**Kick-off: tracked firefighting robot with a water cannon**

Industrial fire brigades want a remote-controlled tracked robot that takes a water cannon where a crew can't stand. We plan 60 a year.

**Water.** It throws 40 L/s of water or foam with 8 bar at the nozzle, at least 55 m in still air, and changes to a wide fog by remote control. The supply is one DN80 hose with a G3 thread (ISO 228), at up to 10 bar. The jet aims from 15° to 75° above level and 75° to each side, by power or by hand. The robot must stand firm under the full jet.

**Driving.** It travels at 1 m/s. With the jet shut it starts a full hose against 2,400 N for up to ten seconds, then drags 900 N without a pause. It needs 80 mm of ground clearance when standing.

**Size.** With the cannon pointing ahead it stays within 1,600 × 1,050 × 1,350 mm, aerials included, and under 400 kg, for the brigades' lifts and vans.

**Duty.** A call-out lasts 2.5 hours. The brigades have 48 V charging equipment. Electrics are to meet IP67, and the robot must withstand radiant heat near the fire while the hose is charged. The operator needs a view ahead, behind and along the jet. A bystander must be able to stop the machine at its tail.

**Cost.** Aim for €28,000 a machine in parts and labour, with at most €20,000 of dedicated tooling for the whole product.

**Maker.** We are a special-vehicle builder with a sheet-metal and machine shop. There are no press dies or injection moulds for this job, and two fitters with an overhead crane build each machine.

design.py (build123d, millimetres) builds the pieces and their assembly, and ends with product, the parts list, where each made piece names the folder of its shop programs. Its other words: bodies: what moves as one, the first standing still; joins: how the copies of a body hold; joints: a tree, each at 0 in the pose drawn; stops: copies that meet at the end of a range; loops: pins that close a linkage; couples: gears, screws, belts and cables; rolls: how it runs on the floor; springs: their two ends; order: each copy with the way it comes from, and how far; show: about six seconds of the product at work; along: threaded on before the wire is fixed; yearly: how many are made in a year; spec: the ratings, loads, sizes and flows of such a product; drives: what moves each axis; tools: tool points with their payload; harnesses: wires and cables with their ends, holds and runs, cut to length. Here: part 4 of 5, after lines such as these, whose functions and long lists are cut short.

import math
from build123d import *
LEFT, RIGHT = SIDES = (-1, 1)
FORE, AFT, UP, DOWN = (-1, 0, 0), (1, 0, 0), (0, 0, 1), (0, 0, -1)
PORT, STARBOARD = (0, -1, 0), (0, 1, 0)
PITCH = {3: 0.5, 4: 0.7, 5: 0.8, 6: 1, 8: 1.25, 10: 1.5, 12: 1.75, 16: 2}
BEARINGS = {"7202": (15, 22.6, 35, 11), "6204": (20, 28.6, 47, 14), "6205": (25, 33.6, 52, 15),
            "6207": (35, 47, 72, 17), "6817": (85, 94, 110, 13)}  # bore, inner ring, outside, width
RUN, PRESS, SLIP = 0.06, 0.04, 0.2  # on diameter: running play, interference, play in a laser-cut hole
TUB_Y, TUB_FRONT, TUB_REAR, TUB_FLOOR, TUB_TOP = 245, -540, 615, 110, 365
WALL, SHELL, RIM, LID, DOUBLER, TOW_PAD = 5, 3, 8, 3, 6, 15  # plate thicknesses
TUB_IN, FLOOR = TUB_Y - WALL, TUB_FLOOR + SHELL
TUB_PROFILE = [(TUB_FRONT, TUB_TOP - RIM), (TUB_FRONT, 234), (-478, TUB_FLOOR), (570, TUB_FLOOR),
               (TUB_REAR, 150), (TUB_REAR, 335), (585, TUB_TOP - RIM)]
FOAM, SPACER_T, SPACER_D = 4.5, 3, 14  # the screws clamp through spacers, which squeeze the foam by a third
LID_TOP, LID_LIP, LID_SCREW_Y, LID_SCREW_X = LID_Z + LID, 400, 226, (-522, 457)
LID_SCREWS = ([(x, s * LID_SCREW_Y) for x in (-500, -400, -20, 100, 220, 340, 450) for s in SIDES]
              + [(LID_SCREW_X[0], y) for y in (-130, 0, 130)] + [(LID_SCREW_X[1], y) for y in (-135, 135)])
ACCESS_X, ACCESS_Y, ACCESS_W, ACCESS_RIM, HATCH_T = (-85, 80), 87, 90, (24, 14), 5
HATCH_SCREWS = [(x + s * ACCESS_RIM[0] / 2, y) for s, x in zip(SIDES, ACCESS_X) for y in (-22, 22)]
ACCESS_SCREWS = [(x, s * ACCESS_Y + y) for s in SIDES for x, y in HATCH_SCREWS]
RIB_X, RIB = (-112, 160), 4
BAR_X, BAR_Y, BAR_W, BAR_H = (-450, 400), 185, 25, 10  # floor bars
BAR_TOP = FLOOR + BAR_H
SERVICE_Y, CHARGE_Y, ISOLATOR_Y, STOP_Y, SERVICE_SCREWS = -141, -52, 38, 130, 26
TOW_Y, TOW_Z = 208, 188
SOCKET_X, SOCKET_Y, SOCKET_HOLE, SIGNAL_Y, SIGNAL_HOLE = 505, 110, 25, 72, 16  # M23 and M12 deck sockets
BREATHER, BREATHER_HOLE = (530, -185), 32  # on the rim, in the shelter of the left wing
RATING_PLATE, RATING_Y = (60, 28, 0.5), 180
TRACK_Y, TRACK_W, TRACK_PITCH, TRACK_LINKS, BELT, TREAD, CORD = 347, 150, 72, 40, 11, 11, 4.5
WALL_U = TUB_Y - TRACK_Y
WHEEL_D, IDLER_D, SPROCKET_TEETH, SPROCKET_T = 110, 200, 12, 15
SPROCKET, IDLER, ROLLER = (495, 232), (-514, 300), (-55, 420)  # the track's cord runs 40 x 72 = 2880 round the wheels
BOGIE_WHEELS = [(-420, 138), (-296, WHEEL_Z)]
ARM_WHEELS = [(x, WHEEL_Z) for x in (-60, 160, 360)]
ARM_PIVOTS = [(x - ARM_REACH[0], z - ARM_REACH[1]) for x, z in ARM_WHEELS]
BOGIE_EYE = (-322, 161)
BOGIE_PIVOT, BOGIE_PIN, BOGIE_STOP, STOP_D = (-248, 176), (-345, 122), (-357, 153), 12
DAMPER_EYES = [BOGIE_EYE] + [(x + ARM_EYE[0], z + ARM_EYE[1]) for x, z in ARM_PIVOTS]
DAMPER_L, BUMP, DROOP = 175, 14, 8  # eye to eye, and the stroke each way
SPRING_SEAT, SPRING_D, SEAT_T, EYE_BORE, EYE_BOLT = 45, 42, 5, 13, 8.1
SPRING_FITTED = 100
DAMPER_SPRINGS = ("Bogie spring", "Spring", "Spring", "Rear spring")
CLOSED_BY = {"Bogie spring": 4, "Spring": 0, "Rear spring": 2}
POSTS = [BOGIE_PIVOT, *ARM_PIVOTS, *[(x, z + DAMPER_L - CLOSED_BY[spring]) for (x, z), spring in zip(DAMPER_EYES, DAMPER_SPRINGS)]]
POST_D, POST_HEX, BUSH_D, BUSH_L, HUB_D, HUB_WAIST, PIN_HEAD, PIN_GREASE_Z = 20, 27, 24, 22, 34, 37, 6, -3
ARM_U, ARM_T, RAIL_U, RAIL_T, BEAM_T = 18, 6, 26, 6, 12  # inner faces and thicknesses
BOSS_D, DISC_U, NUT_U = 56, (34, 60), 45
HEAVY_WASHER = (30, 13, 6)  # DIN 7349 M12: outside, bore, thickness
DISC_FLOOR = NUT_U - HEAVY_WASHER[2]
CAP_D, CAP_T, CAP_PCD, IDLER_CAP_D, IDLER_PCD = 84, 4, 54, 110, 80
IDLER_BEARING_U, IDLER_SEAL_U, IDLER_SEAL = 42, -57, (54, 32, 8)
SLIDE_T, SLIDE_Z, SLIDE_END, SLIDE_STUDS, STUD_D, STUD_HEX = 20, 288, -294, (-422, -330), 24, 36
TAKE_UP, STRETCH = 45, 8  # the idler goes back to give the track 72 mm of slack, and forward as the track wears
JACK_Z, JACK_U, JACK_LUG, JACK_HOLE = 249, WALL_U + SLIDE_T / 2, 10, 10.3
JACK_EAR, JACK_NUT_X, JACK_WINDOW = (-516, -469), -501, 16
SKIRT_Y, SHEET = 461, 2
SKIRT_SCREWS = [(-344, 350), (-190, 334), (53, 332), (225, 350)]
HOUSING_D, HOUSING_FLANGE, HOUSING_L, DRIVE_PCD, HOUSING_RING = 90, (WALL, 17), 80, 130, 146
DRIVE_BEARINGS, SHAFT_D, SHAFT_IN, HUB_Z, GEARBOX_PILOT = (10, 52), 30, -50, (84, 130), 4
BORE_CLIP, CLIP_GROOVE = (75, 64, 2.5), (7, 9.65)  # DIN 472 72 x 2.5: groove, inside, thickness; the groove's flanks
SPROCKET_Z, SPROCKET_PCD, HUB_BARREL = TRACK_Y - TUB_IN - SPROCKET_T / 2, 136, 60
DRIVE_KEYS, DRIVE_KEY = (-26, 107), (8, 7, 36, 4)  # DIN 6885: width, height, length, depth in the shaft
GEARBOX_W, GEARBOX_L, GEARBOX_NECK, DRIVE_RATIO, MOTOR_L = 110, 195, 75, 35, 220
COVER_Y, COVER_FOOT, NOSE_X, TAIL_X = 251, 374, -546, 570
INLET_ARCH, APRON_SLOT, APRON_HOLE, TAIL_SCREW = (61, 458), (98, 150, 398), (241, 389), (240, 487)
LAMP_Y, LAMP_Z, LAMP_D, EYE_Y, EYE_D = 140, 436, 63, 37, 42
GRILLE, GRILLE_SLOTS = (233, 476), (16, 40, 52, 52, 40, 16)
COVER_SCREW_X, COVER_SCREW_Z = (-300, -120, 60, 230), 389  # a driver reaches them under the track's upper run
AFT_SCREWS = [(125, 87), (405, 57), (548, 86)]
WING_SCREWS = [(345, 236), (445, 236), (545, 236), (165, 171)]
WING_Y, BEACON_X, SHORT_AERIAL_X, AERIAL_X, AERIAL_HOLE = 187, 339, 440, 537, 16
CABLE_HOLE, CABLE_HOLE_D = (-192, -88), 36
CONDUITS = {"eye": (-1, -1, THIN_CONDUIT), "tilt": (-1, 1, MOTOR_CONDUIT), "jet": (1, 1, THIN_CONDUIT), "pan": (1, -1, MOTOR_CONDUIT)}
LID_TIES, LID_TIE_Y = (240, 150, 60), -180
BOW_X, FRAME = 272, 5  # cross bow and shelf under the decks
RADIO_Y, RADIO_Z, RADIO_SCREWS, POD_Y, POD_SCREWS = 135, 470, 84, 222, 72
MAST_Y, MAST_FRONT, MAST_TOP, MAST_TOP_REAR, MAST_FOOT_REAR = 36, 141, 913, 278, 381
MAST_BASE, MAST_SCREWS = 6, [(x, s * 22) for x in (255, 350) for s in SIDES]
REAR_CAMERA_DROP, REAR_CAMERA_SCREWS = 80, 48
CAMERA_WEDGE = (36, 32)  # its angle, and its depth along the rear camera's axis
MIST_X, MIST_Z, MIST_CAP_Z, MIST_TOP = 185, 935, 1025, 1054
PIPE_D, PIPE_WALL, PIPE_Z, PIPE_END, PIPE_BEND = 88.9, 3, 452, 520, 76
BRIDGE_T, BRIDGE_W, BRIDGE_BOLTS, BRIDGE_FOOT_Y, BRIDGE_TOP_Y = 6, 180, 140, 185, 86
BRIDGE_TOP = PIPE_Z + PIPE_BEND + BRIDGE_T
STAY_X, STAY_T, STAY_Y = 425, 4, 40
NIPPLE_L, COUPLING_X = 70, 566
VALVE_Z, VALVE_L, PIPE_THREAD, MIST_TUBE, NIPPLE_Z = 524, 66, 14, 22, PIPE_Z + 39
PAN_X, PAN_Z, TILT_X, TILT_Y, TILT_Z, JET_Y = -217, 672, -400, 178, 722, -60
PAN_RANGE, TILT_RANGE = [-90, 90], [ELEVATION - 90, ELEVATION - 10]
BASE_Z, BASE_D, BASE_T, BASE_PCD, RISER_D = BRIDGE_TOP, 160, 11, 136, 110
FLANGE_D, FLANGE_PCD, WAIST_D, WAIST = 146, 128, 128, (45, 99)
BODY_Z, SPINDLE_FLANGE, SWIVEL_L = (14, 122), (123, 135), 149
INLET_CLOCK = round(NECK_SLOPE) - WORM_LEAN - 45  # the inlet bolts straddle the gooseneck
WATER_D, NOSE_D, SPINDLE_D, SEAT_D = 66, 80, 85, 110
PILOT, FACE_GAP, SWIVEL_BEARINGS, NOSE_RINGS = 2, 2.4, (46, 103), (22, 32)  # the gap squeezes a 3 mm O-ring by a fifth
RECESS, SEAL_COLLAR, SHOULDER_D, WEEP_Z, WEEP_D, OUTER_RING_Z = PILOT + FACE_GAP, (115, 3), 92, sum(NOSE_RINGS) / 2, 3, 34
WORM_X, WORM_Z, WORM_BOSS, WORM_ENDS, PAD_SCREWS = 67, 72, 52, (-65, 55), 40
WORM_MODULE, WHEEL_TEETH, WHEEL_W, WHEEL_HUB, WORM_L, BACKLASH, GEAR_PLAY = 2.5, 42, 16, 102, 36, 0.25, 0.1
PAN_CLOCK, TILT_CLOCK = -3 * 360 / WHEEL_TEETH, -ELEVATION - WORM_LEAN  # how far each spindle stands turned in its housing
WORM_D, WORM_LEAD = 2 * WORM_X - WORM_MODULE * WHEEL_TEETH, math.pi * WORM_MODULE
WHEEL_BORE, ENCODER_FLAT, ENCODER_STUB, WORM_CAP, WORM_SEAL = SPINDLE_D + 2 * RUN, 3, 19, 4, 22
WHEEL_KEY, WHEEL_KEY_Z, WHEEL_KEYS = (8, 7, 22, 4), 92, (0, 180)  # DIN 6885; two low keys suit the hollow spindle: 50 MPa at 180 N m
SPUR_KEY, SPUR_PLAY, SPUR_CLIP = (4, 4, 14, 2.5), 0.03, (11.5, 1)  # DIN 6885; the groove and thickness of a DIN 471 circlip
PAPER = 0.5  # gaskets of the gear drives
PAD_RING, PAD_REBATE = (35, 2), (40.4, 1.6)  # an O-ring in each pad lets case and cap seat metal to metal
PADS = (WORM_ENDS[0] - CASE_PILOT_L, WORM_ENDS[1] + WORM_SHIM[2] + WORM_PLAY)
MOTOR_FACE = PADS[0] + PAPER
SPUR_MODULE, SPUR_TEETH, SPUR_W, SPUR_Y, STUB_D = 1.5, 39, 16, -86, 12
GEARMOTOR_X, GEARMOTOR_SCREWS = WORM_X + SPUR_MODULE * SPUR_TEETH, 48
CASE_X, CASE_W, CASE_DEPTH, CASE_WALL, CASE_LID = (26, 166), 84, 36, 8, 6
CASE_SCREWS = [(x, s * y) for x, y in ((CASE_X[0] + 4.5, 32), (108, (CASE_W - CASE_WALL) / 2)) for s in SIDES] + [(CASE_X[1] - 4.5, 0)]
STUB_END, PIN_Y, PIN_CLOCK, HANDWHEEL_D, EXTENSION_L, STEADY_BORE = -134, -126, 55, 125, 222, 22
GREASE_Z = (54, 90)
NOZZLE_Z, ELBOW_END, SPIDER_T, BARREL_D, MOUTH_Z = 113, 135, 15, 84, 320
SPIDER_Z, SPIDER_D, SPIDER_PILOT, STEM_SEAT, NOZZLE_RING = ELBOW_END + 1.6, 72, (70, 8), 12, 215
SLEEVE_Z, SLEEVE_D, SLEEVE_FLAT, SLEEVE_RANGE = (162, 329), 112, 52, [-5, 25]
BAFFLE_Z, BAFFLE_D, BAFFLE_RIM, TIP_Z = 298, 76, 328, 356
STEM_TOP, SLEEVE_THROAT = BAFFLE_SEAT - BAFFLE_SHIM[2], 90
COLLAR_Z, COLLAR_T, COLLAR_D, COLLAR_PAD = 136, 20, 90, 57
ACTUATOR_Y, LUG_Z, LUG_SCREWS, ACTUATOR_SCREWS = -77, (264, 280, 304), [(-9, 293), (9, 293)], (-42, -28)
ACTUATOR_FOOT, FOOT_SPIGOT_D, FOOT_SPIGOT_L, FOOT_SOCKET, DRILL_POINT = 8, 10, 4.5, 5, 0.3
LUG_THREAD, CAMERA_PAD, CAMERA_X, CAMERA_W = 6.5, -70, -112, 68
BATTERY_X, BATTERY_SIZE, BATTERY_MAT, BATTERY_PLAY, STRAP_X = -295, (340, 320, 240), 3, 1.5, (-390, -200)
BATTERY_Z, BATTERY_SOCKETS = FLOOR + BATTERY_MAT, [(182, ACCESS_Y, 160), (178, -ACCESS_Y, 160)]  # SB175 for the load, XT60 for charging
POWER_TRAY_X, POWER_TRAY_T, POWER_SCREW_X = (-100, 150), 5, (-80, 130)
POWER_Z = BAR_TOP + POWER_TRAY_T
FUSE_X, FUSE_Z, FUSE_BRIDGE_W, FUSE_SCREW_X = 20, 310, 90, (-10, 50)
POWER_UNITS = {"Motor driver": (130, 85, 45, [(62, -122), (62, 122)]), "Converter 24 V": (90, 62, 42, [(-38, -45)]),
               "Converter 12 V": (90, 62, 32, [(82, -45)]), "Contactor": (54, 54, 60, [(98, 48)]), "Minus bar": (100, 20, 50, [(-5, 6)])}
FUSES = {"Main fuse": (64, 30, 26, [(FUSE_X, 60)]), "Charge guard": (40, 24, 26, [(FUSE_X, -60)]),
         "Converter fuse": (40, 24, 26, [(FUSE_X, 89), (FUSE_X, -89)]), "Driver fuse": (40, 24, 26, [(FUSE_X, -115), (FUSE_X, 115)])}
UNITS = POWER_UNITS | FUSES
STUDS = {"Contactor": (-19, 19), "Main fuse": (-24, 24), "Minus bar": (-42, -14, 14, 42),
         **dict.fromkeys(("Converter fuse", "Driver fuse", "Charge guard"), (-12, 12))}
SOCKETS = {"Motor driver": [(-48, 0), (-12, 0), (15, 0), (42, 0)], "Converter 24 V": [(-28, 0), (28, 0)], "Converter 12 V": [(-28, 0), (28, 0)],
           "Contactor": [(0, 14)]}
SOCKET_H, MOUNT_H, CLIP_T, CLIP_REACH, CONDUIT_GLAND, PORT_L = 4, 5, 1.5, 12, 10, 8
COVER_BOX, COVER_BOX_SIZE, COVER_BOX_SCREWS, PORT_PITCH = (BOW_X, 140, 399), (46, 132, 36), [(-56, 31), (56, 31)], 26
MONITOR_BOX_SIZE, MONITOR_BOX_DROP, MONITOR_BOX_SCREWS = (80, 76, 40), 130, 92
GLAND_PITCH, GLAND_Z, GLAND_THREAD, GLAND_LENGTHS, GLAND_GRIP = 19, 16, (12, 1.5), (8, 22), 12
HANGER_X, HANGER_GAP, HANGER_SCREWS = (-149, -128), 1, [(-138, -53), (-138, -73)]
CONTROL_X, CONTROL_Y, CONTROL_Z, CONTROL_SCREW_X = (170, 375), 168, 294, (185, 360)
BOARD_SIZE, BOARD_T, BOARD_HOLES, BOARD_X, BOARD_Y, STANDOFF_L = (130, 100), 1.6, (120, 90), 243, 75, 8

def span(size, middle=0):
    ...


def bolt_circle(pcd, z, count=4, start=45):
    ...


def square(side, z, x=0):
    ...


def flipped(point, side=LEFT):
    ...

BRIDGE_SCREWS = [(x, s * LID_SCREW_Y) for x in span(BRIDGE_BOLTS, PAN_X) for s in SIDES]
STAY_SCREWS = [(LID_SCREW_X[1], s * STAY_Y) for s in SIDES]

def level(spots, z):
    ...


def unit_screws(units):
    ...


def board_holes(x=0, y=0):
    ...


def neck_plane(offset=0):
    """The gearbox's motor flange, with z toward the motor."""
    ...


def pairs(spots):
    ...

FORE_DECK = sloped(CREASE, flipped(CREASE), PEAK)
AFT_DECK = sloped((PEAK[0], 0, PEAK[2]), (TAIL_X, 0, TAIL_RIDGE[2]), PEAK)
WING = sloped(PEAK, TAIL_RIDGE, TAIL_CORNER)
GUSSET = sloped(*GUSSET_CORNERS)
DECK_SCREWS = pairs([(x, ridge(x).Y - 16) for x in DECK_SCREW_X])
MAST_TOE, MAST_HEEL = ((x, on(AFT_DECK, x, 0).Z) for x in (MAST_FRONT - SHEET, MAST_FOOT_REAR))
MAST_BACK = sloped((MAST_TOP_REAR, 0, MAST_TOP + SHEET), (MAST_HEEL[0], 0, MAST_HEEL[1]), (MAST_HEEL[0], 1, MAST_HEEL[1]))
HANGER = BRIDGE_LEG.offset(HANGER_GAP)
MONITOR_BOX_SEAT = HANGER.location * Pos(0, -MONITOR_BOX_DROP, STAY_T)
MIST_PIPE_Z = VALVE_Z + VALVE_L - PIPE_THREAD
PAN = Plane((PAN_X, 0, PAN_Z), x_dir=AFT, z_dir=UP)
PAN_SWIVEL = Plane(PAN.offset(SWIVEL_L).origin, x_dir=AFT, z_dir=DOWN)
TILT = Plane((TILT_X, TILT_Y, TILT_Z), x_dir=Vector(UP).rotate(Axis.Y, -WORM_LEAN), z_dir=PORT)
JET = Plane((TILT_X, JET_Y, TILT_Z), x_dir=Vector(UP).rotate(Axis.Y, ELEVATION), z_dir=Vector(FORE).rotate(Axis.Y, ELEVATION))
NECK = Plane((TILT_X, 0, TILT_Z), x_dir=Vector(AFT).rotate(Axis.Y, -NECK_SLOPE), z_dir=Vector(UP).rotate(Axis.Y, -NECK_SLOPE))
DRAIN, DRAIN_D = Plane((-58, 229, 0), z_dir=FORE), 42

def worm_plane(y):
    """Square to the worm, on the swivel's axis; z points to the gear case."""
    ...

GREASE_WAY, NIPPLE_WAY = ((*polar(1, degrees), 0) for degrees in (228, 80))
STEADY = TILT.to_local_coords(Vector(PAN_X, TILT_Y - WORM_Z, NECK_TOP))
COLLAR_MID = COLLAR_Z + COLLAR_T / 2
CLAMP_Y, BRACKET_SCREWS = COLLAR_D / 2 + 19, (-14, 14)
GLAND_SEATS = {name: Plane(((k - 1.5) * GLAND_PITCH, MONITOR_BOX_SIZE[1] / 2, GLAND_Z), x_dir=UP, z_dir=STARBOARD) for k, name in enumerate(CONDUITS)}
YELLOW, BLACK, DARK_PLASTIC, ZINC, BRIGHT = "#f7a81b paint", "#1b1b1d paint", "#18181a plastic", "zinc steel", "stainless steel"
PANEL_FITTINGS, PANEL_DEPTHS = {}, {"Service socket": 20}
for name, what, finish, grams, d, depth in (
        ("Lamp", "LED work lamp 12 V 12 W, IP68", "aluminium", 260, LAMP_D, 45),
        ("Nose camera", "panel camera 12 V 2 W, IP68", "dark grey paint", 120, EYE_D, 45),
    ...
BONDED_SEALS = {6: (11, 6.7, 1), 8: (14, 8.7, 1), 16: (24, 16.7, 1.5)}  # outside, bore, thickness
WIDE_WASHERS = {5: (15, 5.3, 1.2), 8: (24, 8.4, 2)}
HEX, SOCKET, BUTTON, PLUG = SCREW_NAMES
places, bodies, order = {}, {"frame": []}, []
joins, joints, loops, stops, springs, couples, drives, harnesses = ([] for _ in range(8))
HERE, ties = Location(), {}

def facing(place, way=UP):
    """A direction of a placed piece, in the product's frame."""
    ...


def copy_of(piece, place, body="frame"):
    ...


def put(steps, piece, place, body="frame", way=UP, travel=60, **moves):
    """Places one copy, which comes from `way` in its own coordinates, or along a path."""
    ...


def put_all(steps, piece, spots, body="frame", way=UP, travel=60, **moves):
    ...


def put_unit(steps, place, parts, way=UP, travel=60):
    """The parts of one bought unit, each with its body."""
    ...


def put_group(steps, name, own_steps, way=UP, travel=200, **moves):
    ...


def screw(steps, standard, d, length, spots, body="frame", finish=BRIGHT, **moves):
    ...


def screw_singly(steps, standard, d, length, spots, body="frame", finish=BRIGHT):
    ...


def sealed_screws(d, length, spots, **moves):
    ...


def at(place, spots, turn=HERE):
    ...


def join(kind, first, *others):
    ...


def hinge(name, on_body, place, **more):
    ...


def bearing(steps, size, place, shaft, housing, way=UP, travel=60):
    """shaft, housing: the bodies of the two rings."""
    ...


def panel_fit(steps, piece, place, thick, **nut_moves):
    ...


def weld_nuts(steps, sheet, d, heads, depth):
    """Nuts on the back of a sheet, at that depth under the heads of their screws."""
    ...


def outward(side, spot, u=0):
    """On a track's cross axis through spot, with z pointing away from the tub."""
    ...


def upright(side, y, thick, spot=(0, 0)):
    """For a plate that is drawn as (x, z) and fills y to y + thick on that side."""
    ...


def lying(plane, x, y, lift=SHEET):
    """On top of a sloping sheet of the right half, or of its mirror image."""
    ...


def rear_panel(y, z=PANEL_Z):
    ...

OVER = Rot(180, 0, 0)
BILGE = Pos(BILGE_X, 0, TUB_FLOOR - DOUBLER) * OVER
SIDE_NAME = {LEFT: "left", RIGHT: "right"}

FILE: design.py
# Where the heads of the cover's screws lie, on each side
WALL_HEADS = {s: [outward(s, (x, COVER_SCREW_Z), COVER_Y + SHEET - TRACK_Y) for x in COVER_SCREW_X] for s in SIDES}
WING_HEADS = {s: [lying(WING, x, s * y) for x, y in WING_SCREWS] for s in SIDES}
DECK_HEADS = {s: [lying(FORE_DECK, x, y) for x, y in DECK_SCREWS if s * y > 0] for s in SIDES}
AFT_HEADS = [lying(AFT_DECK, x, y) for x, y in pairs(AFT_SCREWS)]
TAIL_HEADS = {s: Pos(flipped((TAIL_X + SHEET, *TAIL_SCREW), s)) * Rot(0, 90, 0) for s in SIDES}
APRON_HEADS = [Pos(TAIL_X + 2 * SHEET, s * APRON_SLOT[1], APRON_SLOT[2]) * Rot(0, 90, 0) for s in SIDES]


def weld_tub():
    shell = put(order, "Tub shell", HERE)
    join("weld", shell, *put_all(order, "Floor bar", [Pos(0, s * BAR_Y, FLOOR) for s in SIDES], travel=300))
    ribs = put_all(order, "Tub rib", [Plane.YZ.offset(x).location for x in RIB_X], way=STARBOARD, travel=300)
    walls = [put(order, "Tub side", upright(s, TUB_IN, WALL), way=(0, 0, -s)) for s in SIDES]
    reach = BATTERY_SIZE[0] + 2 * BATTERY_PLAY + RIB
    chocks = put_all(order, "Battery stop", [Plane.YZ.offset(x - RIB / 2).location for x in span(reach, BATTERY_X)], way=STARBOARD, travel=300)
    join("weld", shell, *ribs, *walls, *chocks, put(order, "Drain boss", BILGE * OVER, way=DOWN))
    for s, wall in zip(SIDES, walls):
        join("weld", put(order, "Wall doubler", upright(s, TUB_IN - DOUBLER, DOUBLER), way=STARBOARD, travel=150), wall)
        join("weld", put(order, "Tow pad", rear_panel(s * TOW_Y, TOW_Z) * Pos(0, 0, -SHELL) * OVER, path=[(-60, 0, 0), (0, 0, 250)]), wall, shell)
        ties["lead", s] = {"wall": tie(order, wall, (400, s * TUB_IN, 310), (0, -s, 0), AFT, 4)}
    for name, y, bundle in (("isolator", 14, 15), ("charge", -16, 8)):
        ties[name] = {k: tie(order, shell, (x, y, FLOOR), UP, AFT, bundle) for k, x in (("front", 230), ("middle", 335), ("rear", 440))}
    join("weld", put(order, "Tub rim", Pos(0, 0, TUB_TOP - RIM)), shell, *walls)
    for s, wall in zip(SIDES, walls):
        lug = Plane((TUB_FRONT, s * (TRACK_Y + JACK_U), JACK_Z), x_dir=(0, 0, -s), z_dir=AFT).location
        join("weld", wall, *ribs, put(order, "Jack lug", lug, way=STARBOARD))


def fit_rear_panel():
    """Each fitting has its leads on it when it goes in; their plugs are fitted after threading."""
    for s in SIDES:
        put(order, "Tow eye", rear_panel(s * TOW_Y, TOW_Z))
    put(order, "Service socket", rear_panel(SERVICE_Y))
    screw(order, SOCKET, 3, 8, at(rear_panel(SERVICE_Y), square(SERVICE_SCREWS, 3)))
    for piece, y in (("Charge socket", CHARGE_Y), ("Isolator", ISOLATOR_Y), ("Stop button", STOP_Y)):
        panel_fit(order, piece, rear_panel(y), SHELL)
    sockets = [(piece, (SOCKET_X, s * y)) for piece, y in (("Deck socket", SOCKET_Y), ("Signal socket", SIGNAL_Y)) for s in SIDES]
    for piece, spot in [("Breather", BREATHER), *sockets]:
        panel_fit(order, piece, Pos(*spot, TUB_TOP), RIM, path=[(0, 0, -30), (-150, 0, 0), (0, 0, 100)])
    put(order, "Bonded seal M8", BILGE)
    screw(order, BUTTON, 8, 10, [BILGE * Pos(0, 0, BONDED_SEALS[8][2])])
    low, high = (Vector(x, RATING_Y, z) for x, z in TUB_PROFILE[-2:])
    slope = Plane(low + (high - low).normalized() * 20, x_dir=STARBOARD, z_dir=Vector(STARBOARD).cross(high - low))
    join("glue", "Tub shell-1", put(order, "Rating plate", slope.location))


def fit_drive(s):
    sprocket, rotor = f"{SIDE_NAME[s]} sprocket", f"{SIDE_NAME[s]} rotor"
    axis = outward(s, SPROCKET, TUB_IN - TRACK_Y)
    neck = axis * neck_plane().location
    unit = []
    _, output = put_unit(unit, axis, [("Gearbox case", "frame"), ("Gearbox output", sprocket)])
    inlet = copy_of("Gearbox input", neck, rotor)
    unit[-1]["put"].append(inlet)
    motor = put_unit(unit, neck, [("Track motor", "frame"), ("Track rotor", rotor)])
    screw(unit, SOCKET, 8, 25, at(neck, bolt_circle(DRIVE_PCD, 12)))
    put_group(order, f"{SIDE_NAME[s]} gearmotor", unit, path=[(0, -35 * s, 0), (0, 0, 30), (-130, 0, 0), (0, 0, 220)])

    cartridge = []
    shaft = put(cartridge, "Drive shaft", axis, sprocket)
    rings = [bearing(cartridge, "6207", axis * Pos(0, 0, z), sprocket, "frame", way, 90) for z, way in zip(DRIVE_BEARINGS, (DOWN, UP))]
    housing = put(cartridge, "Drive housing", axis, travel=140)
    seal = put(cartridge, "Shaft seal", axis * Pos(0, 0, HOUSING_L - 8), travel=70)
    put_all(cartridge, "Drive key", [axis * Pos(SHAFT_D / 2 - DRIVE_KEY[3], 0, z) for z in DRIVE_KEYS], sprocket, AFT)
    join("press", shaft, *[inner for inner, _ in rings])
    join("press", housing, seal, rings[1][1])
    join("snap", put(cartridge, "Bore circlip", axis * Pos(0, 0, CLIP_GROOVE[0]), way=DOWN, travel=70), housing)
    put(cartridge, "Drive O-ring", axis * Pos(0, 0, WALL + FACE_GAP / 2), way=DOWN, travel=70)
    put_group(order, f"{SIDE_NAME[s]} drive shaft", cartridge, facing(axis))
    sealed_screws(8, 30, at(axis, bolt_circle(DRIVE_PCD, HOUSING_FLANGE[1])))

    wheel = []
    put(wheel, "Sprocket", axis * Pos(0, 0, SPROCKET_Z), sprocket)
    put(wheel, "Sprocket hub", axis, sprocket)
    screw(wheel, BUTTON, 8, 20, at(axis, bolt_circle(SPROCKET_PCD, SPROCKET_Z + SPROCKET_T + 8, 6, 0)), sprocket)
    put_group(order, sprocket, wheel, facing(axis))
    put(order, "Hub washer", axis * Pos(0, 0, HUB_Z[1]), sprocket)
    screw(order, HEX, 10, 25, [axis * Pos(0, 0, HUB_Z[1] + 6)], sprocket)
    hinge(sprocket, "frame", outward(s, SPROCKET))
    hinge(rotor, "frame", neck)
    couples.append({"follows": rotor, "drive": sprocket, "ratio": DRIVE_RATIO, "between": [inlet, output], "unit": True})
    # 2.8 N m x 35 x 0.92 at 21.6 A; 86 rpm on 12 x 72 mm is 1.2 m/s. Both tracks pull 1300 N without end,
    # and 2900 N for ten seconds at the drivers' limit of 48 A, which starts a full hose.
    drives.append({"joint": sprocket, "by": motor, "rated": 90, "peak": 200, "speed": 510, "brake": True})


def fit_wheel(steps, name, carrier, boss, axis):
    """Two discs on a live axle, in the two bearings of a welded boss."""
    axle = put(steps, "Wheel axle", axis, name, travel=100)
    for end in (axis, axis * OVER):
        inner, outer = bearing(steps, "6204", end * Pos(0, 0, RAIL_U - BEARINGS["6204"][3]), name, carrier)
        join("press", axle, inner)
        join("press", boss, outer)
        put(steps, "Wheel disc", end, name)
        put(steps, "Washer M12", end * Pos(0, 0, DISC_FLOOR), name)
        put(steps, "Lock nut M12", end * Pos(0, 0, NUT_U), name)
        put(steps, "Wheel cap", end * Pos(0, 0, DISC_U[1]), name)
        screw(steps, BUTTON, 5, 12, at(end, bolt_circle(CAP_PCD, DISC_U[1] + CAP_T)), name)
    hinge(name, carrier, axis)


def weld_arm(steps, s, plate, pivot, arm, between=()):
    axis = outward(s, pivot) * Rot(0, 0, 90 * s)  # with the grease nipple below
    hub = put(steps, "Arm hub", axis, arm)
    inner = put(steps, plate, upright(s, TRACK_Y - ARM_U - ARM_T, ARM_T, pivot), arm, (0, 0, s))
    bosses = [put(steps, "Wheel boss", outward(s, spot), arm) for spot in between]
    outer = put(steps, plate, upright(s, TRACK_Y + ARM_U, ARM_T, pivot), arm, (0, 0, -s))
    for cheek in (inner, outer):
        join("weld", cheek, hub, *bosses)
    join("press", hub, *[put(steps, "Arm bush", end * Pos(0, 0, RAIL_U - 0.2 - BUSH_L), arm) for end in (axis, axis * OVER)])
    put(steps, "Grease nipple", axis * Pos(HUB_WAIST / 2, 0, 0) * Rot(0, 90, 0), arm, travel=20)
    return bosses


def cross_bolt(steps, s, spot, arm, washer=0):
    screw(steps, BUTTON, 8, 65 if washer else 60, [outward(s, spot, ARM_U + ARM_T + washer)], arm)
    put(steps, "Lock nut M8", outward(s, spot, -ARM_U - ARM_T) * OVER, arm, travel=20)


def fit_damper(steps, s, arm, pivot, eye, spring):
    tube, plunger, foot = f"{arm} damper", f"{arm} rod", Pos(eye[0], s * TRACK_Y, eye[1])
    closed = CLOSED_BY[spring]
    top, barrel = (eye[0], eye[1] + DAMPER_L - closed), foot * Pos(0, 0, -closed)
    unit = []
    put_unit(unit, barrel, [("Damper body", tube)]).append(copy_of("Damper rod", foot, plunger))
    coil = put(unit, spring, foot * Pos(0, 0, SPRING_SEAT), tube, DOWN, 160)
    put(unit, "Spring seat", foot * Pos(0, 0, SPRING_SEAT - SEAT_T), plunger, path=[(0, 0, 3.5), (-50, 0, 0)])
    put(unit, "Eye sleeve", outward(s, eye, -ARM_U), arm)
    put_group(steps, tube, unit)
    put(steps, "Wide washer M8", outward(s, eye, ARM_U + ARM_T), arm)
    cross_bolt(steps, s, eye, arm, WIDE_WASHERS[8][2])

    def opening(length):
        a, b = math.dist(pivot, eye), math.dist(pivot, top)
        return math.degrees(math.acos((a * a + b * b - length * length) / (2 * a * b)))

    swing = [math.trunc(10 * (opening(DAMPER_L - closed) - opening(DAMPER_L + change))) / 10 for change in (DROOP, -BUMP)]
    lifting = Plane(outward(s, pivot).position, z_dir=PORT if eye[0] > pivot[0] else STARBOARD).location
    hinge(arm, "frame", lifting, range=swing)
    hinge(tube, "frame", outward(s, top))
    joints.append({"name": plunger, "type": "slide", "on": tube, "moves": plunger, "at": foot.position, "axis": UP, "range": [-DROOP - closed, BUMP - closed]})
    loops.append({"between": [plunger, arm], "at": foot.position, "axis": STARBOARD})
    springs.append({"copy": coil, "from": [plunger, foot.position + (0, 0, SPRING_SEAT)], "to": [tube, barrel.position + (0, 0, SPRING_SEAT + SPRING_FITTED)]})


def sealed_nuts(spots):
    """On the studs that pass through the tub's wall."""
    put_all(order, "Bonded seal M16", spots)
    put_all(order, "Nut M16", [spot * Pos(0, 0, BONDED_SEALS[16][2]) for spot in spots])


def fit_suspension(s):
    side, out = SIDE_NAME[s], (0, s, 0)
    put_all(order, "Post", [outward(s, post) for post in POSTS])
    sealed_nuts([outward(s, post, WALL_U - WALL) * OVER for post in POSTS])

    arm, bogie, steps, beam = f"{side} bogie arm", f"{side} bogie", [], []
    plate = put(beam, "Bogie beam", upright(s, TRACK_Y - BEAM_T / 2, BEAM_T, BOGIE_PIN), bogie)
    hub = put(beam, "Bogie hub", outward(s, BOGIE_PIN, 1 - ARM_U), bogie)
    bosses = put_all(beam, "Wheel boss", [outward(s, spot) for spot in BOGIE_WHEELS], bogie)
    join("weld", plate, hub, *bosses)
    join("press", hub, put(beam, "Bogie bush", outward(s, BOGIE_PIN, 0.3 - ARM_U), bogie))
    weld_arm(steps, s, "Bogie arm plate", BOGIE_PIVOT, arm)
    put_group(steps, bogie, beam, DOWN)
    put(steps, "Bogie pin", outward(s, BOGIE_PIN), arm, travel=80)
    put(steps, "Grease nipple", outward(s, BOGIE_PIN, ARM_U + ARM_T + PIN_HEAD), arm)
    put(steps, "Washer M12", outward(s, BOGIE_PIN, -ARM_U - ARM_T) * OVER, arm)
    put(steps, "Lock nut M12", outward(s, BOGIE_PIN, -ARM_U - ARM_T - HEAVY_WASHER[2]) * OVER, arm)
    stop = put(steps, "Stop sleeve", outward(s, BOGIE_STOP, -ARM_U - ARM_T), arm)
    cross_bolt(steps, s, BOGIE_STOP, arm)
    fit_damper(steps, s, arm, BOGIE_PIVOT, BOGIE_EYE, DAMPER_SPRINGS[0])
    hinge(bogie, arm, outward(s, BOGIE_PIN), range=[-6.9, 6.9])
    stops.extend({"joint": bogie, "at": end, "between": [plate, stop]} for end in joints[-1]["range"])
    for k, (boss, spot) in enumerate(zip(bosses, BOGIE_WHEELS)):
        fit_wheel(steps, f"{side} wheel {k + 1}", bogie, boss, outward(s, spot))
    put_group(order, arm, steps, out)

    for k, (pivot, eye, spot) in enumerate(zip(ARM_PIVOTS, DAMPER_EYES[1:], ARM_WHEELS)):
        arm, steps = f"{side} arm {k + 1}", []
        boss, = weld_arm(steps, s, "Arm plate", pivot, arm, [spot])
        fit_damper(steps, s, arm, pivot, eye, DAMPER_SPRINGS[k + 1])
        fit_wheel(steps, f"{side} wheel {k + 3}", arm, boss, outward(s, spot))
        put_group(order, arm, steps, out)

    steps = []
    rail = put(steps, "Rail", upright(s, TRACK_Y + RAIL_U, RAIL_T))
    boss = put(steps, "Wheel boss", outward(s, ROLLER), way=DOWN)
    join("weld", rail, boss)
    fit_wheel(steps, f"{side} return roller", "frame", boss, outward(s, ROLLER))
    put_all(steps, "Skirt standoff", [outward(s, spot, RAIL_U + RAIL_T) for spot in SKIRT_SCREWS])
    put_all(steps, "Lock nut M8", [outward(s, spot, RAIL_U) * OVER for spot in SKIRT_SCREWS])
    put_group(order, f"{side} rail", steps, out)
    screw(order, BUTTON, 10, 20, [outward(s, post, RAIL_U + RAIL_T) for post in POSTS])


def fit_idler(s):
    slide, idler, jack = (f"{SIDE_NAME[s]} {part}" for part in ("tensioner", "idler", "jack screw"))
    axis, width, steps = outward(s, IDLER), BEARINGS["6205"][3], []
    join("weld", put(steps, "Idler slide", upright(s, TUB_Y, SLIDE_T, IDLER), slide), put(steps, "Idler axle", axis, slide))
    put_group(order, slide, steps, facing(axis))
    studs = [outward(s, (x, SLIDE_Z), WALL_U) for x in SLIDE_STUDS]
    put_all(order, "Slide stud", studs)
    sealed_nuts([stud * Pos(0, 0, -WALL - DOUBLER) * OVER for stud in studs])
    # A socket wrench, straight from the front between wall and track, draws the slide forward. The nut's insert keeps the setting.
    line = Plane((0, s * (TRACK_Y + JACK_U), JACK_Z), x_dir=STARBOARD, z_dir=AFT).location
    head = line * Pos(0, 0, TUB_FRONT) * OVER
    lock = put(order, "Lock nut M10", line * Pos(0, 0, JACK_NUT_X), slide, (s, 0, 0))
    put(order, "Thin nut M10", line * Pos(0, 0, TUB_FRONT + JACK_LUG + SLIP), jack, (s, 0, 0))  # with it the screw pushes the slide back too
    bolt, = screw(order, HEX, 10, 100, [head], jack, ZINC)
    hinge(jack, "frame", head, range=[360 * end / PITCH[10] for end in (-STRETCH, TAKE_UP)], holds_by=[lock, bolt])
    joints.append({"name": slide, "type": "slide", "on": "frame", "moves": slide, "at": axis.position, "axis": AFT, "range": [-STRETCH, TAKE_UP]})
    couples.append({"follows": slide, "drive": jack, "ratio": PITCH[10] / 360, "between": [lock, bolt]})

    steps = []
    rim = put(steps, "Idler", axis, idler)
    join("press", rim, bearing(steps, "6205", axis * Pos(0, 0, -IDLER_BEARING_U), slide, idler, DOWN)[1])
    put(steps, "Idler spacer", axis * Pos(0, 0, width - IDLER_BEARING_U), slide, travel=100)
    join("press", rim, bearing(steps, "6205", axis * Pos(0, 0, IDLER_BEARING_U - width), slide, idler)[1])
    join("press", rim, put(steps, "Idler seal", axis * Pos(0, 0, IDLER_SEAL_U), idler, DOWN))
    put_group(order, idler, steps, facing(axis))
    put(order, "Thin nut M20", axis * Pos(0, 0, IDLER_BEARING_U), slide)
    put(order, "Idler cap", axis * Pos(0, 0, DISC_U[1]), idler)
    screw(order, BUTTON, 5, 16, at(axis, bolt_circle(IDLER_PCD, DISC_U[1] + CAP_T)), idler)
    hinge(idler, slide, axis)


def fit_track(s):
    track, k = copy_of("Track", upright(s, TRACK_Y, 0)), SIDES.index(s) + 1
    order.append({"put": [track], "in_place": "wound"})
    couples.append({"follows": f"{SIDE_NAME[s]} idler", "drive": f"{SIDE_NAME[s]} sprocket", "between": [f"Idler-{k}", f"Sprocket-{k}"], "belt": track})
    for wheel in [f"{SIDE_NAME[s]} wheel {n + 1}" for n in range(5)] + [f"{SIDE_NAME[s]} return roller"]:
        discs = [name for name in bodies[wheel] if name.startswith("Wheel disc")]
        couples.append({"follows": wheel, "drive": f"{SIDE_NAME[s]} sprocket", "between": [discs[k - 1], f"Sprocket-{k}"], "belt": track})


def fit_units(steps, units, z, screw_length):
    for name, (*_, middles) in units.items():
        put_all(steps, name, at(HERE, level(middles, z)))
    screw(steps, SOCKET, 4, screw_length, at(HERE, level(unit_screws(units), z + 4)))


def fit_electrics():
    join("glue", "Tub shell-1", put(order, "Battery mat", Pos(BATTERY_X, 0, FLOOR), travel=300))
    put(order, "Battery", Pos(BATTERY_X, 0, BATTERY_Z), travel=300)
    for k, x in enumerate(STRAP_X):
        steps = []
        strap = put(steps, "Battery strap", Pos(x, 0, BAR_TOP))
        join("glue", strap, put(steps, "Strap pad", Pos(x, 0, BATTERY_Z + BATTERY_SIZE[2] + SPACER_T - FOAM), way=DOWN, travel=260))
        put_group(order, f"strap {k + 1}", steps, travel=300)
    screw(order, SOCKET, 6, 10, [Pos(x, s * BAR_Y, BAR_TOP + SHEET) for x in STRAP_X for s in SIDES])
    steps = []
    put(steps, "Power tray", Pos(0, 0, BAR_TOP))
    fit_units(steps, POWER_UNITS, POWER_Z, 10)
    put_group(order, "power tray", steps, travel=300)
    screw(order, SOCKET, 6, 12, [Pos(x, s * BAR_Y, POWER_Z) for x in POWER_SCREW_X for s in SIDES])
    steps = []
    put(steps, "Fuse bridge", HERE)
    fit_units(steps, FUSES, FUSE_Z + SHEET, 12)
    put_all(steps, "Lock nut M4", at(HERE, level(unit_screws(FUSES), FUSE_Z), OVER))
    put_group(order, "fuse bridge", steps, travel=300)
    screw(order, SOCKET, 6, 16, [Pos(x, s * BAR_Y, POWER_Z + SHEET) for x in FUSE_SCREW_X for s in SIDES])
    wire_power()
    steps, holes = [], [spot for s in SIDES for spot in board_holes(BOARD_X, s * BOARD_Y)]
    tray = put(steps, "Control tray", HERE)
    join("press", tray, *put_all(steps, "Board standoff", at(HERE, level(holes, CONTROL_Z))))
    put(steps, "Monitor board", Pos(BOARD_X, -BOARD_Y, CONTROL_Z + STANDOFF_L))
    put(steps, "Main board", Pos(BOARD_X, BOARD_Y, CONTROL_Z + STANDOFF_L))
    screw(steps, SOCKET, 3, 8, at(HERE, level(holes, CONTROL_Z + STANDOFF_L + BOARD_T)))
    put_group(order, "control tray", steps, travel=300)
    screw(order, SOCKET, 6, 10, [Pos(x, s * BAR_Y, BAR_TOP + SHEET) for x in CONTROL_SCREW_X for s in SIDES])
    wire_boards()
    put(order, "Lid gasket", Pos(0, 0, TUB_TOP))
    put_all(order, "Lid spacer", at(HERE, level(LID_SCREWS + BRIDGE_SCREWS + STAY_SCREWS, TUB_TOP)))
    steps = []
    lid = put(steps, "Lid", HERE)
    weld_nuts(steps, lid, 5, WALL_HEADS[LEFT] + WALL_HEADS[RIGHT], SHEET + LID)
    weld_nuts(steps, lid, 6, at(HERE, level(ACCESS_SCREWS, LID_TOP)), LID)
    ties["lid"] = {f"lid{n}": tie(steps, lid, (x, LID_TIE_Y, LID_TOP), UP, FORE, 14) for n, x in enumerate(LID_TIES)}
    put_group(order, "lid", steps)
    sealed_screws(6, 16, at(HERE, level(LID_SCREWS, LID_TOP)))
    put_all(order, "Hatch gasket", [Pos(0, s * ACCESS_Y, LID_TOP) for s in SIDES])
    put_all(order, "Lid spacer", at(HERE, level(ACCESS_SCREWS, LID_TOP)))


def fit_hatches():
    """They go on when the wiring has been tested and the battery plugged in."""
    for s in SIDES:
        edge = (0, s * (ACCESS_Y + ACCESS_W / 2 + ACCESS_RIM[1]), LID_TOP + SPACER_T)
        put(order, "Hatch", Pos(0, s * ACCESS_Y, LID_TOP + SPACER_T), turn={"at": edge, "axis": AFT, "angle": -90 * s},
            path=[(0, 0, 10), (0, -50 * s, 0), (0, 0, 200), (0, 300 * s, 0)])
        sealed_screws(6, 20, at(places["Hatch"][-1], level(HATCH_SCREWS, HATCH_T)), path=[(0, 0, 230), (0, 300 * s, 0)])


def fit_waterway():
    steps = []
    bridge = put(steps, "Monitor bridge", HERE)
    elbow = put(steps, "Pipe elbow", Pos(PAN_X + PIPE_BEND, 0, PIPE_Z + PIPE_BEND), way=DOWN, travel=200)
    pipe = put(steps, "Feed pipe", Pos(0, 0, PIPE_Z), way=AFT)
    join("weld", elbow, bridge, pipe)
    join("weld", pipe, put(steps, "Pipe stay", HERE, way=DOWN), put(steps, "Mist nipple", Pos(MIST_X, 0, NIPPLE_Z)),
         put(steps, "Inlet nipple", Pos(PIPE_END, 0, PIPE_Z) * Rot(0, 90, 0)))
    put(steps, "Hose coupling", Pos(COUPLING_X, 0, PIPE_Z) * Rot(0, 90, 0))
    put(steps, "Mist valve", Pos(MIST_X, 0, VALVE_Z))
    put(steps, "Flange O-ring", Pos(PAN_X, 0, BASE_Z + FACE_GAP / 2))
    put(steps, "Monitor base", Pos(PAN_X, 0, BASE_Z))
    screw_singly(steps, HEX, 10, 30, at(Pos(PAN_X, 0, BASE_Z), bolt_circle(BASE_PCD, BASE_T)))
    for spot in at(Pos(PAN_X, 0, BRIDGE_TOP), bolt_circle(BASE_PCD, -BRIDGE_T), OVER):
        put(steps, "Lock nut M10", spot, travel=16)
    put_group(order, "waterway", steps)
    screw(order, SOCKET, 8, 20, at(HERE, level(BRIDGE_SCREWS, LID_TOP + BRIDGE_T) + level(STAY_SCREWS, LID_TOP + STAY_T)))


def weld_mast():
    steps = []
    base, front = put(steps, "Mast base", HERE), put(steps, "Mast front", HERE, way=FORE)
    walls = [put(steps, "Mast side", upright(s, MAST_Y, SHEET), way=(0, 0, -s)) for s in SIDES]
    cheeks = [put(steps, "Mast cheek", upright(s, MAST_Y + SHEET, SHEET), way=(0, 0, -s)) for s in SIDES]
    (angle, depth), panel = CAMERA_WEDGE, []
    camera = MAST_BACK.location * Pos(REAR_CAMERA_DROP, 0, SHEET) * Rot(0, angle, 0) * Pos(0, 0, depth)
    back, heads = put(panel, "Mast back", MAST_BACK.location), at(camera, square(REAR_CAMERA_SCREWS, 8))
    join("weld", back, put(panel, "Camera wedge", camera))
    put_group(steps, "mast back", panel, MAST_BACK.z_dir)
    join("weld", put(steps, "Mast tie", Plane.YZ.offset(MAST_TOE[0] - SHEET).location, way=DOWN), *cheeks)
    for wall, cheek in zip(walls, cheeks):
        join("weld", wall, base, front, back, cheek)
    put(steps, "Rear camera", camera)
    screw(steps, BUTTON, 4, 16, heads, finish=BLACK)
    return steps


def nose(y):
    return Plane((NOSE_X - 2 * SHEET, y, LAMP_Z), x_dir=STARBOARD, z_dir=FORE).location


def fit_cover():
    steps = []
    nose_plate = put(steps, "Nose plate", HERE)
    walls = [put(steps, f"{SIDE_NAME[s].title()} cover side", HERE, way=AFT) for s in SIDES]
    bow, tail = put(steps, "Cover bow", HERE, way=DOWN, travel=220), put(steps, "Tail plate", HERE, way=AFT)
    join("weld", put(steps, "Mast shelf", HERE), bow, tail)
    weld_nuts(steps, tail, 5, APRON_HEADS, 2 * SHEET)
    vents = [put(steps, f"{SIDE_NAME[s].title()} vent panel", HERE) for s in SIDES]
    left_gusset = Plane(flipped(GUSSET.offset(SHEET).origin), flipped(GUSSET.x_dir), flipped(-GUSSET.z_dir))
    gussets = [put(steps, "Cover gusset", left_gusset.location, way=DOWN), put(steps, "Cover gusset", GUSSET.location)]
    for s, wall, vent, gusset in zip(SIDES, walls, vents, gussets):
        join("weld", wall, nose_plate, bow, tail, vent, gusset)
        weld_nuts(steps, wall, 5, [TAIL_HEADS[s]], 2 * SHEET)
        weld_nuts(steps, wall, 5, WING_HEADS[s][:3], 2 * SHEET)
        weld_nuts(steps, vent, 5, DECK_HEADS[s], 2 * SHEET)
    join("weld", put(steps, "Hood", HERE, travel=160), nose_plate, *vents)
    weld_cover_ties(steps)
    screw(steps, BUTTON, 5, 10, list(TAIL_HEADS.values()))
    screw(steps, BUTTON, 5, 10, [DECK_HEADS[s][0] for s in SIDES])
    put_group(steps, "mast", weld_mast(), AFT_DECK.z_dir)
    screw(steps, SOCKET, 6, 12, [lying(AFT_DECK, x, y, -FRAME) * OVER for x, y in MAST_SCREWS])
    for piece, y in (("Lamp", -LAMP_Y), ("Lamp", LAMP_Y), ("Range sensor", -EYE_Y), ("Nose camera", EYE_Y)):
        panel_fit(steps, piece, nose(y), 2 * SHEET)
    for s, radio, pod in zip(SIDES, ("Video transmitter", "Radio"), ("Siren", "Gas sensor")):
        behind = Plane((BOW_X + FRAME, s * RADIO_Y, RADIO_Z), x_dir=STARBOARD, z_dir=AFT).location
        ahead = Plane((BOW_X, s * POD_Y, GRILLE[1]), x_dir=STARBOARD, z_dir=FORE).location
        put(steps, radio, behind)
        screw(steps, SOCKET, 4, 10, at(behind, [(x, 0, 4) for x in span(RADIO_SCREWS)]))
        put(steps, pod, ahead)
        screw_singly(steps, SOCKET, 4, 10, at(ahead, [(0, y, 4) for y in span(POD_SCREWS)]))
        put(steps, f"{SIDE_NAME[s].title()} wing", HERE)
        screw(steps, BUTTON, 5, 10, WING_HEADS[s])
        panel_fit(steps, "Beacon", lying(WING, BEACON_X, s * WING_Y), SHEET)
        panel_fit(steps, f"{SIDE_NAME[s].title()} aerial", lying(WING, AERIAL_X, s * WING_Y), SHEET)
    panel_fit(steps, "Short aerial", lying(WING, SHORT_AERIAL_X, -WING_Y), SHEET)
    put(steps, "Cover box", Pos(COVER_BOX), way=DOWN)
    screw(steps, SOCKET, 4, 10, at(Pos(COVER_BOX), [(-4, y, z) for y, z in COVER_BOX_SCREWS], Rot(0, -90, 0)), path=[(-60, 0, 0), (0, 0, -120)])
    wire_cover(steps)
    put_group(order, "cover", steps, path=[(0, 0, 70), (-50, 0, 0), (0, 0, 330)])
    for s in SIDES:
        screw(order, BUTTON, 5, 10, WALL_HEADS[s])


def build_swivel(piece, frame, fixed, turning, clock):
    """One water swivel. fixed, turning: the bodies of housing and spindle; clock: how far the spindle stands turned."""
    steps, spun = [], frame * Rot(0, 0, clock)

    def on_waist(way, z):
        way = Vector(flipped(way, LEFT if piece == "Pan housing" else RIGHT))
        return frame * Plane(way * WAIST_D / 2 + (0, 0, z), z_dir=way).location

    spindle = put(steps, "Spindle", spun, turning)
    pin = put(steps, "Limit pin", spun * Pos(FLANGE_PCD / 2, 0, SPINDLE_FLANGE[1] - 0.5) * OVER, turning)
    put(steps, "Weather O-ring", frame * Pos(0, 0, SPINDLE_FLANGE[0] - 3), turning, DOWN, 130)
    housing = put(steps, piece, frame, fixed, DOWN, 130)
    upper = bearing(steps, "6817", frame * Pos(0, 0, SWIVEL_BEARINGS[1]), turning, fixed, DOWN, 120)
    for seat in (spun * Rot(0, 0, angle) for angle in WHEEL_KEYS):
        put(steps, "Wheel key", seat * Pos(SPINDLE_D / 2 - WHEEL_KEY[3], 0, WHEEL_KEY_Z), turning, path=[facing(seat, AFT) * 6, facing(seat, DOWN) * 100])
    wheel = put(steps, "Worm wheel", spun * Pos(0, 0, WORM_Z), turning, DOWN, 100)
    lower = bearing(steps, "6817", frame * Pos(0, 0, SWIVEL_BEARINGS[0]), turning, fixed, DOWN)
    join("press", spindle, pin, upper[0], lower[0])
    join("snap", put(steps, "Circlip", frame * Pos(0, 0, SWIVEL_BEARINGS[0] - 3), turning, DOWN), spindle)
    for z in reversed(NOSE_RINGS):
        put(steps, "Swivel O-ring", frame * Pos(0, 0, z), turning, DOWN)
    liner = []
    put(liner, "Seal ring", frame, fixed)
    put(liner, "Liner O-ring", frame * Pos(0, 0, OUTER_RING_Z), fixed)
    put_group(steps, f"{piece.lower()} liner", liner, facing(frame, DOWN), 60)
    plugs = screw(steps, PLUG, 6, 6, [on_waist(GREASE_WAY, z) for z in GREASE_Z], fixed)
    join("glue", housing, *plugs)  # the grease plugs are set with thread sealant
    put(steps, "Grease nipple", on_waist(NIPPLE_WAY, WORM_Z), fixed)
    return steps, wheel, [pin, housing]

def build_gear_drive(steps, name, frame, clock):
    """The worm, spur pair and gearmotor of one swivel, shut in grease with a seal at every face. Both drives ride on the pan body."""
    fixed, worm_body, rotor = "pan", f"{name} worm", f"{name} rotor"

    def across(y, x=WORM_X):
        return frame * worm_plane(y).location * Pos(x, 0, 0)

    twist = Rot(0, 0, clock * WHEEL_TEETH)
    shaft, out = across(0) * twist, facing(across(0))
    worm = copy_of("Worm", shaft, worm_body)
    steps.append({"put": [worm], "from": out, "travel": 160, "lead": WORM_LEAD, "at": shaft.position})
    for y, pad, inward in zip(WORM_ENDS, PADS, (OVER, HERE)):
        join("press", worm, bearing(steps, "7202", across(y) * inward, worm_body, fixed, DOWN, 90)[0])
        put(steps, "Pad O-ring", across(pad) * inward * Pos(0, 0, PAD_REBATE[1] / 2), fixed, DOWN, 90)
    put(steps, "Worm shim", across(WORM_ENDS[1]) * OVER, fixed)
    put(steps, "Worm cap", across(PADS[1]) * OVER, fixed)
    cap_face = across(PADS[1] + WORM_CAP + PAPER)
    put(steps, "Pad gasket", cap_face, fixed, DOWN)
    put_unit(steps, cap_face * OVER, [("Encoder", fixed)]).append(copy_of("Encoder hub", cap_face * twist * OVER, worm_body))
    screw(steps, SOCKET, 5, 16, at(cap_face * OVER, square(PAD_SCREWS, 4)), fixed)

    case, drive = across(PADS[0], 0), []
    motor_turn = Rot(0, 0, -clock * WHEEL_TEETH)
    put(steps, "Gear case", case, fixed, travel=90)
    screw(steps, SOCKET, 5, 16, at(case, square(PAD_SCREWS, CASE_WALL, WORM_X)), fixed)
    face = across(MOTOR_FACE, GEARMOTOR_X)
    put(steps, "Motor gasket", face, fixed, AFT, 80)
    motor = [copy_of(f"{name.title()} motor", face, fixed), copy_of(f"{name.title()} motor shaft", face * motor_turn, rotor)]
    steps.append({"put": motor, "from": -out, "travel": 200})
    screw(steps, SOCKET, 5, 16, at(case, square(GEARMOTOR_SCREWS, CASE_WALL, GEARMOTOR_X)), fixed)
    for seat, body in ((across(SPUR_Y, GEARMOTOR_X) * motor_turn, rotor), (across(SPUR_Y) * twist, worm_body)):
        put(steps, "Spur key", seat * Pos(STUB_D / 2 - SPUR_KEY[3], 0, SPUR_W / 2), body, path=[facing(seat, AFT) * 6, out * 70])
        drive.append(put(steps, "Spur gear", seat, body))
    join("snap", put(steps, "Gear circlip", across(SPUR_Y - SPUR_W), worm_body), worm)
    put(steps, "Wide washer M5", across(SPUR_Y - SPUR_W, GEARMOTOR_X), rotor)
    screw(steps, BUTTON, 5, 10, [across(SPUR_Y - SPUR_W - WIDE_WASHERS[5][2], GEARMOTOR_X)], rotor)
    put(steps, "Case gasket", case * Pos(0, 0, CASE_DEPTH), fixed)
    top = case * Pos(0, 0, CASE_DEPTH + PAPER)
    join("press", put(steps, "Gear lid", top, fixed), put(steps, "Worm seal", top * Pos(WORM_X, 0, 1), fixed))
    screw(steps, BUTTON, 4, 16, at(top, level(CASE_SCREWS, CASE_LID)), fixed, BLACK)
    hinge(worm_body, fixed, shaft)
    hinge(rotor, fixed, face)
    return worm, drive, motor, across(PIN_Y) * twist * Rot(0, 0, PIN_CLOCK)


def build_axis(name, piece, frame, turning, clock, travel):
    """A swivel with its drive. The encoder ends its travel; the limit pin stops the handwheel there too."""
    way = -1 if turning == "frame" else 1  # where the wheel stands still, the worm walks round it
    steps, wheel, limit = build_swivel(piece, frame, "pan", turning, clock)
    worm, spurs, motor, pin = build_gear_drive(steps, name, frame if way > 0 else frame * Pos(0, 0, 2 * WORM_Z) * OVER, way * clock)
    stops.extend({"joint": name, "at": end, "between": limit} for end in travel)
    couples.append({"follows": f"{name} worm", "drive": name, "ratio": way * WHEEL_TEETH, "between": [worm, wheel], "planet": way < 0})
    couples.append({"follows": f"{name} rotor", "drive": f"{name} worm", "ratio": -1, "between": spurs})
    return steps, motor, pin


def fit_handwheel(place, body):
    put(order, "Handwheel", place, body)
    put(order, "Thumb screw", place * Pos(13, 0, 0) * Rot(0, 90, 0), body, travel=27)


def fit_nozzle():
    jet, steps, core = JET.location, [], []
    put(core, "Baffle stem", jet, "tilt")
    put(core, "Spider", jet * Pos(0, 0, SPIDER_Z), "tilt", DOWN)
    put(core, "Lock nut M10", jet * Pos(0, 0, SPIDER_Z) * OVER, "tilt")
    body = put(steps, "Nozzle body", jet, "tilt")
    put_group(steps, "stem", core, -JET.z_dir, 230)
    put(steps, "Nozzle gasket", jet * Pos(0, 0, SPIDER_Z - 2), "tilt", DOWN)
    put(steps, "Baffle shim", jet * Pos(0, 0, STEM_TOP), "tilt")
    put(steps, "Baffle", jet, "tilt")
    screw(steps, SOCKET, 8, 50, [jet * Pos(0, 0, TIP_Z - 4)], "tilt")
    put(order, "Nozzle O-ring", jet * Pos(0, 0, NOZZLE_Z + FACE_GAP / 2), "tilt")
    put_group(order, "nozzle", steps, JET.z_dir, 60)
    join("clamp", put(order, "Nozzle collar", jet, "tilt", travel=240), body)
    screw(order, SOCKET, 6, 25, [jet * Pos(11, CLAMP_Y, COLLAR_MID) * Rot(0, 90, 0)], "tilt")
    put(order, "Nozzle O-ring", jet * Pos(0, 0, NOZZLE_RING), "tilt", travel=160)
    put(order, "Sleeve", jet, "sleeve", travel=220)
    put(order, "Sleeve lug", jet, "sleeve", PORT)
    screw(order, SOCKET, 4, 12, at(jet, [(x, -SLEEVE_FLAT - 7, z) for x, z in LUG_SCREWS], Rot(90, 0, 0)), "sleeve")
    actuator = put_unit(order, jet, [("Actuator", "tilt")], PORT)
    actuator.append(copy_of("Actuator rod", jet * Pos(0, ACTUATOR_Y, 0), "sleeve"))
    screw(order, SOCKET, 5, 16, at(jet, [(x, -COLLAR_PAD - ACTUATOR_FOOT, COLLAR_MID) for x in ACTUATOR_SCREWS], Rot(90, 0, 0)), "tilt")
    screw(order, BUTTON, 8, 30, [jet * Pos(0, ACTUATOR_Y, LUG_Z[1])], "sleeve")
    join("press", actuator[0], put(order, "Actuator knob", jet * Pos(0, ACTUATOR_Y, 0), "tilt", DOWN, 15))
    put(order, "Camera bracket", jet, "tilt", FORE)
    screw(order, BUTTON, 5, 12, at(jet, [(CAMERA_PAD - SHEET, y, COLLAR_MID) for y in BRACKET_SCREWS], Rot(0, -90, 0)), "tilt")
    camera = jet * Pos(CAMERA_X, 0, COLLAR_MID + 8)
    put(order, "Nozzle camera", camera, "tilt", travel=100)
    for s in SIDES:
        screw(order, BUTTON, 6, 12, [camera * Pos(0, s * (CAMERA_W / 2 + SHEET), 0) * Rot(-90 * s, 0, 0)], "tilt")
    joints.append({"name": "sleeve", "type": "slide", "on": "tilt", "moves": "sleeve", "at": JET.origin, "axis": JET.z_dir, "range": SLEEVE_RANGE})
    drives.append({"joint": "sleeve", "by": actuator, "rated": 800, "peak": 1000, "speed": 6, "brake": True})


def flange_bolts(frame, clock, z, body):
    """Four bolts with their heads on the back of the flange at a swivel's housing (z = 0) or at its spindle."""
    heads = [frame * Rot(0, 0, clock + 90 * k) * Pos(FLANGE_PCD / 2, 0, z) * Rot(0 if z else 180, 0, 30) for k in range(4)]
    screw_singly(order, HEX, 8, 25, heads, body, YELLOW)


def fit_monitor():
    pan, tilt, neck = PAN_SWIVEL.location, TILT.location, NECK.location
    housing_ring, spindle_ring = Pos(0, 0, BODY_Z[0] - PILOT - FACE_GAP / 2), Pos(0, 0, SPINDLE_FLANGE[1] + PILOT + FACE_GAP / 2)
    hinge("pan", "frame", PAN.location, range=PAN_RANGE)
    hinge("tilt", "pan", tilt, range=TILT_RANGE)
    steps, pan_motor, pan_pin = build_axis("pan", "Pan housing", pan, "frame", PAN_CLOCK, PAN_RANGE)
    put(order, "Flange O-ring", pan * spindle_ring)
    put_group(order, "pan swivel", steps)
    flange_bolts(pan, 45 + PAN_CLOCK, SWIVEL_L, "frame")
    fit_handwheel(pan_pin, "pan worm")

    steps, steady = [], tilt * worm_plane(STEADY.Y).location * Pos(WORM_X, 0, 0)
    join("weld", put(steps, "Gooseneck", neck, "pan"), put(steps, "Shaft steady", steady, "pan", FORE))
    put(steps, "Drain plug", neck * DRAIN.location, "pan")
    put(order, "Flange O-ring", pan * housing_ring, "pan")
    put_group(order, "gooseneck", steps)
    flange_bolts(pan, 45, 0, "pan")

    steps, tilt_motor, tilt_pin = build_axis("tilt", "Swivel housing", tilt, "tilt", TILT_CLOCK, TILT_RANGE)
    put(order, "Flange O-ring", tilt * housing_ring, "pan")
    put_group(order, "tilt swivel", steps, path=[(0, -8, 0), (-300, 0, 0)])
    flange_bolts(tilt, INLET_CLOCK, 0, "pan")
    put(order, "Handwheel shaft", tilt_pin, "tilt worm", travel=200)
    join("press", put(order, "Cross pin", tilt_pin * Pos(-10, 0, 0) * Rot(0, 90, 0), "tilt worm", travel=26), "Worm-2")
    join("snap", put(order, "Steady bush", steady * Pos(0, 0, -5), "pan", travel=130), "Shaft steady-1")
    fit_handwheel(tilt_pin * Pos(0, 0, EXTENSION_L), "tilt worm")
    put(order, "Flange O-ring", tilt * spindle_ring, "tilt")
    put(order, "Outlet elbow", JET.location, "tilt", PORT)
    flange_bolts(tilt, 45 + TILT_CLOCK, SWIVEL_L, "tilt")
    # Gearmotor torque (8.9 N m at 6.5 A, 6.8 at 3.3 A) x 42 x 0.41 for spur pair and worm, which holds the load.
    # The offset jet and the seals ask 111 N m of the pan.
    drives.append({"joint": "pan", "by": pan_motor, "rated": 150, "peak": 180, "speed": 14.3})
    drives.append({"joint": "tilt", "by": tilt_motor, "rated": 95, "peak": 150, "speed": 9.6})
    fit_nozzle()


def fit_monitor_box():
    steps = []
    put(steps, "Box hanger", HERE)
    put(steps, "Monitor box", MONITOR_BOX_SEAT)
    screw(steps, BUTTON, 4, 8, at(MONITOR_BOX_SEAT, [(x, 0, 4) for x in span(MONITOR_BOX_SCREWS)]))
    for name, (*_, (bore, _)) in CONDUITS.items():
        seat = MONITOR_BOX_SEAT * GLAND_SEATS[name].location
        ties["gland", name] = {"by": put(steps, f"Conduit gland {bore}", seat, travel=12), "along": facing(seat),
                               "at": (seat * Pos(0, 0, GLAND_LENGTHS[1] - GLAND_GRIP / 2)).position}
    put_group(order, "monitor box", steps, path=[(0, 0, 2), (205, 0, 0), HANGER.z_dir * -35, HANGER.y_dir * 220, (0, 0, 200)])
    screw(order, SOCKET, 6, 10, at(HERE, level(HANGER_SCREWS, BRIDGE_TOP + STAY_T)), path=[(0, 0, 70), (0, -300, 0)])


def close_up():
    steps = []
    join("press", put(steps, "Mid deck", HERE), put(steps, "Deck grommet", lying(FORE_DECK, *CABLE_HOLE, 0)))
    put_group(order, "mid deck", steps, turn={"at": (PAN_X, 0, 605), "axis": PORT, "angle": 33}, path=[(45, 0, 12), (0, -450, 0)])
    screw(order, BUTTON, 5, 10, DECK_HEADS[LEFT][1:] + DECK_HEADS[RIGHT][1:])
    put(order, "Aft deck", HERE, path=[(0, 0, 3), (500, 0, 0)])
    screw(order, BUTTON, 5, 10, AFT_HEADS)
    screw(order, BUTTON, 5, 10, APRON_HEADS)
    put(order, "Mast grommet", Pos(MIST_X, 0, MAST_TOP))
    put(order, "Mist pipe", Pos(MIST_X, 0, MIST_PIPE_Z), travel=380)
    put(order, "Mist body", Pos(MIST_X, 0, MIST_Z))
    put(order, "Mist cap", Pos(MIST_X, 0, MIST_CAP_Z))
    for s in SIDES:
        put(order, f"{SIDE_NAME[s].title()} skirt", HERE, way=(0, s, 0))
        screw(order, BUTTON, 6, 16, [outward(s, spot, SKIRT_Y - TRACK_Y + SHEET) for spot in SKIRT_SCREWS], finish=BLACK)


# ---------------------------------------------------------------- wiring
# 48 V, 50 A   battery > 70 A fuse > isolator > contactor; 103 A for ten seconds. Up to each branch fuse the wire is 16 mm2 silicone, good for 100 A
# 48 V, 21.6 A contactor > 30 A fuse > each driver, with a phase cable and a Hall and brake cable to its motor (880 W at 85%)
# 55 V, 12 A   charging socket > diode and 15 A fuse beside the battery > battery; without the charger the socket and its lead are dead
# 48 V, 6 A    contactor > 10 A fuse > 24 V converter
# 48 V, 2 A    isolator > 10 A fuse > 12 V converter
# 24 V, 11 A   converter > monitor board > left deck sockets > monitor box > pan motor, tilt motor, nozzle actuator, both encoders
# 12 V, 6 A    converter > main board > right deck sockets > radio; cover box > lamps, beacons, siren, mist valve, sensors, video transmitter > three cameras.
#              Radio, valve, video, sensors, encoders and lights each have a resettable fuse on a board, so a burnt lamp lead takes out only the lights
# The stop button opens the contactor's coil: track drivers and monitor lose their supply, and the spring brakes close.
# The CAN bus joins boards, track drivers and radio, and leaves the tub only in the radio's own screened pair. The encoders and the cover's sensors
# have an RS-485 line each, so a fault on these leaves the robot free to drive. Outside the tub each plug holds one round jacket.

HEAVY_RED, HEAVY_BLACK, RAIL_AMPS, TRACK_AMPS = "16 mm2 silicone red", "16 mm2 silicone black", 50, 21.6
CAN_CORES = [("CANH", "yellow"), ("CANL", "green"), ("GND", "black")]
CAN_WIRES = [[net, f"a.{n + 1}", f"b.{n + 1}", f"AWG22 {colour}", 0.1] for n, (net, colour) in enumerate(CAN_CORES)]


def end(copy, by, spot, way=UP, **more):
    """A cable's end on a copy; spot, way and row are in the copy's own coordinates."""
    piece, n = copy.rsplit("-", 1)
    place = places[piece][int(n) - 1]
    row = {"row": facing(place, more.pop("row"))} if "row" in more else {}
    return {"on": copy, "by": by, "at": (place * Pos(Vector(spot))).position, "out": facing(place, way), **row, **more}


def stud(unit, n, way, lift=0, copy=1, **more):
    more |= {"after": "@fuse bridge"} if unit in FUSES else {}
    return end(f"{unit}-{copy}", "ring M6", (STUDS[unit][n], 0, UNITS[unit][2] + lift), way, row=UP, **more)


def socket(unit, n, by, copy=1, **more):
    return end(f"{unit}-{copy}", by, (*SOCKETS[unit][n], UNITS[unit][2] + SOCKET_H), row=STARBOARD, **more)


def back_of(copy, by, **more):
    return end(copy, by, (0, 0, -PANEL_DEPTHS[copy.rsplit("-", 1)[0]]), DOWN, **more)
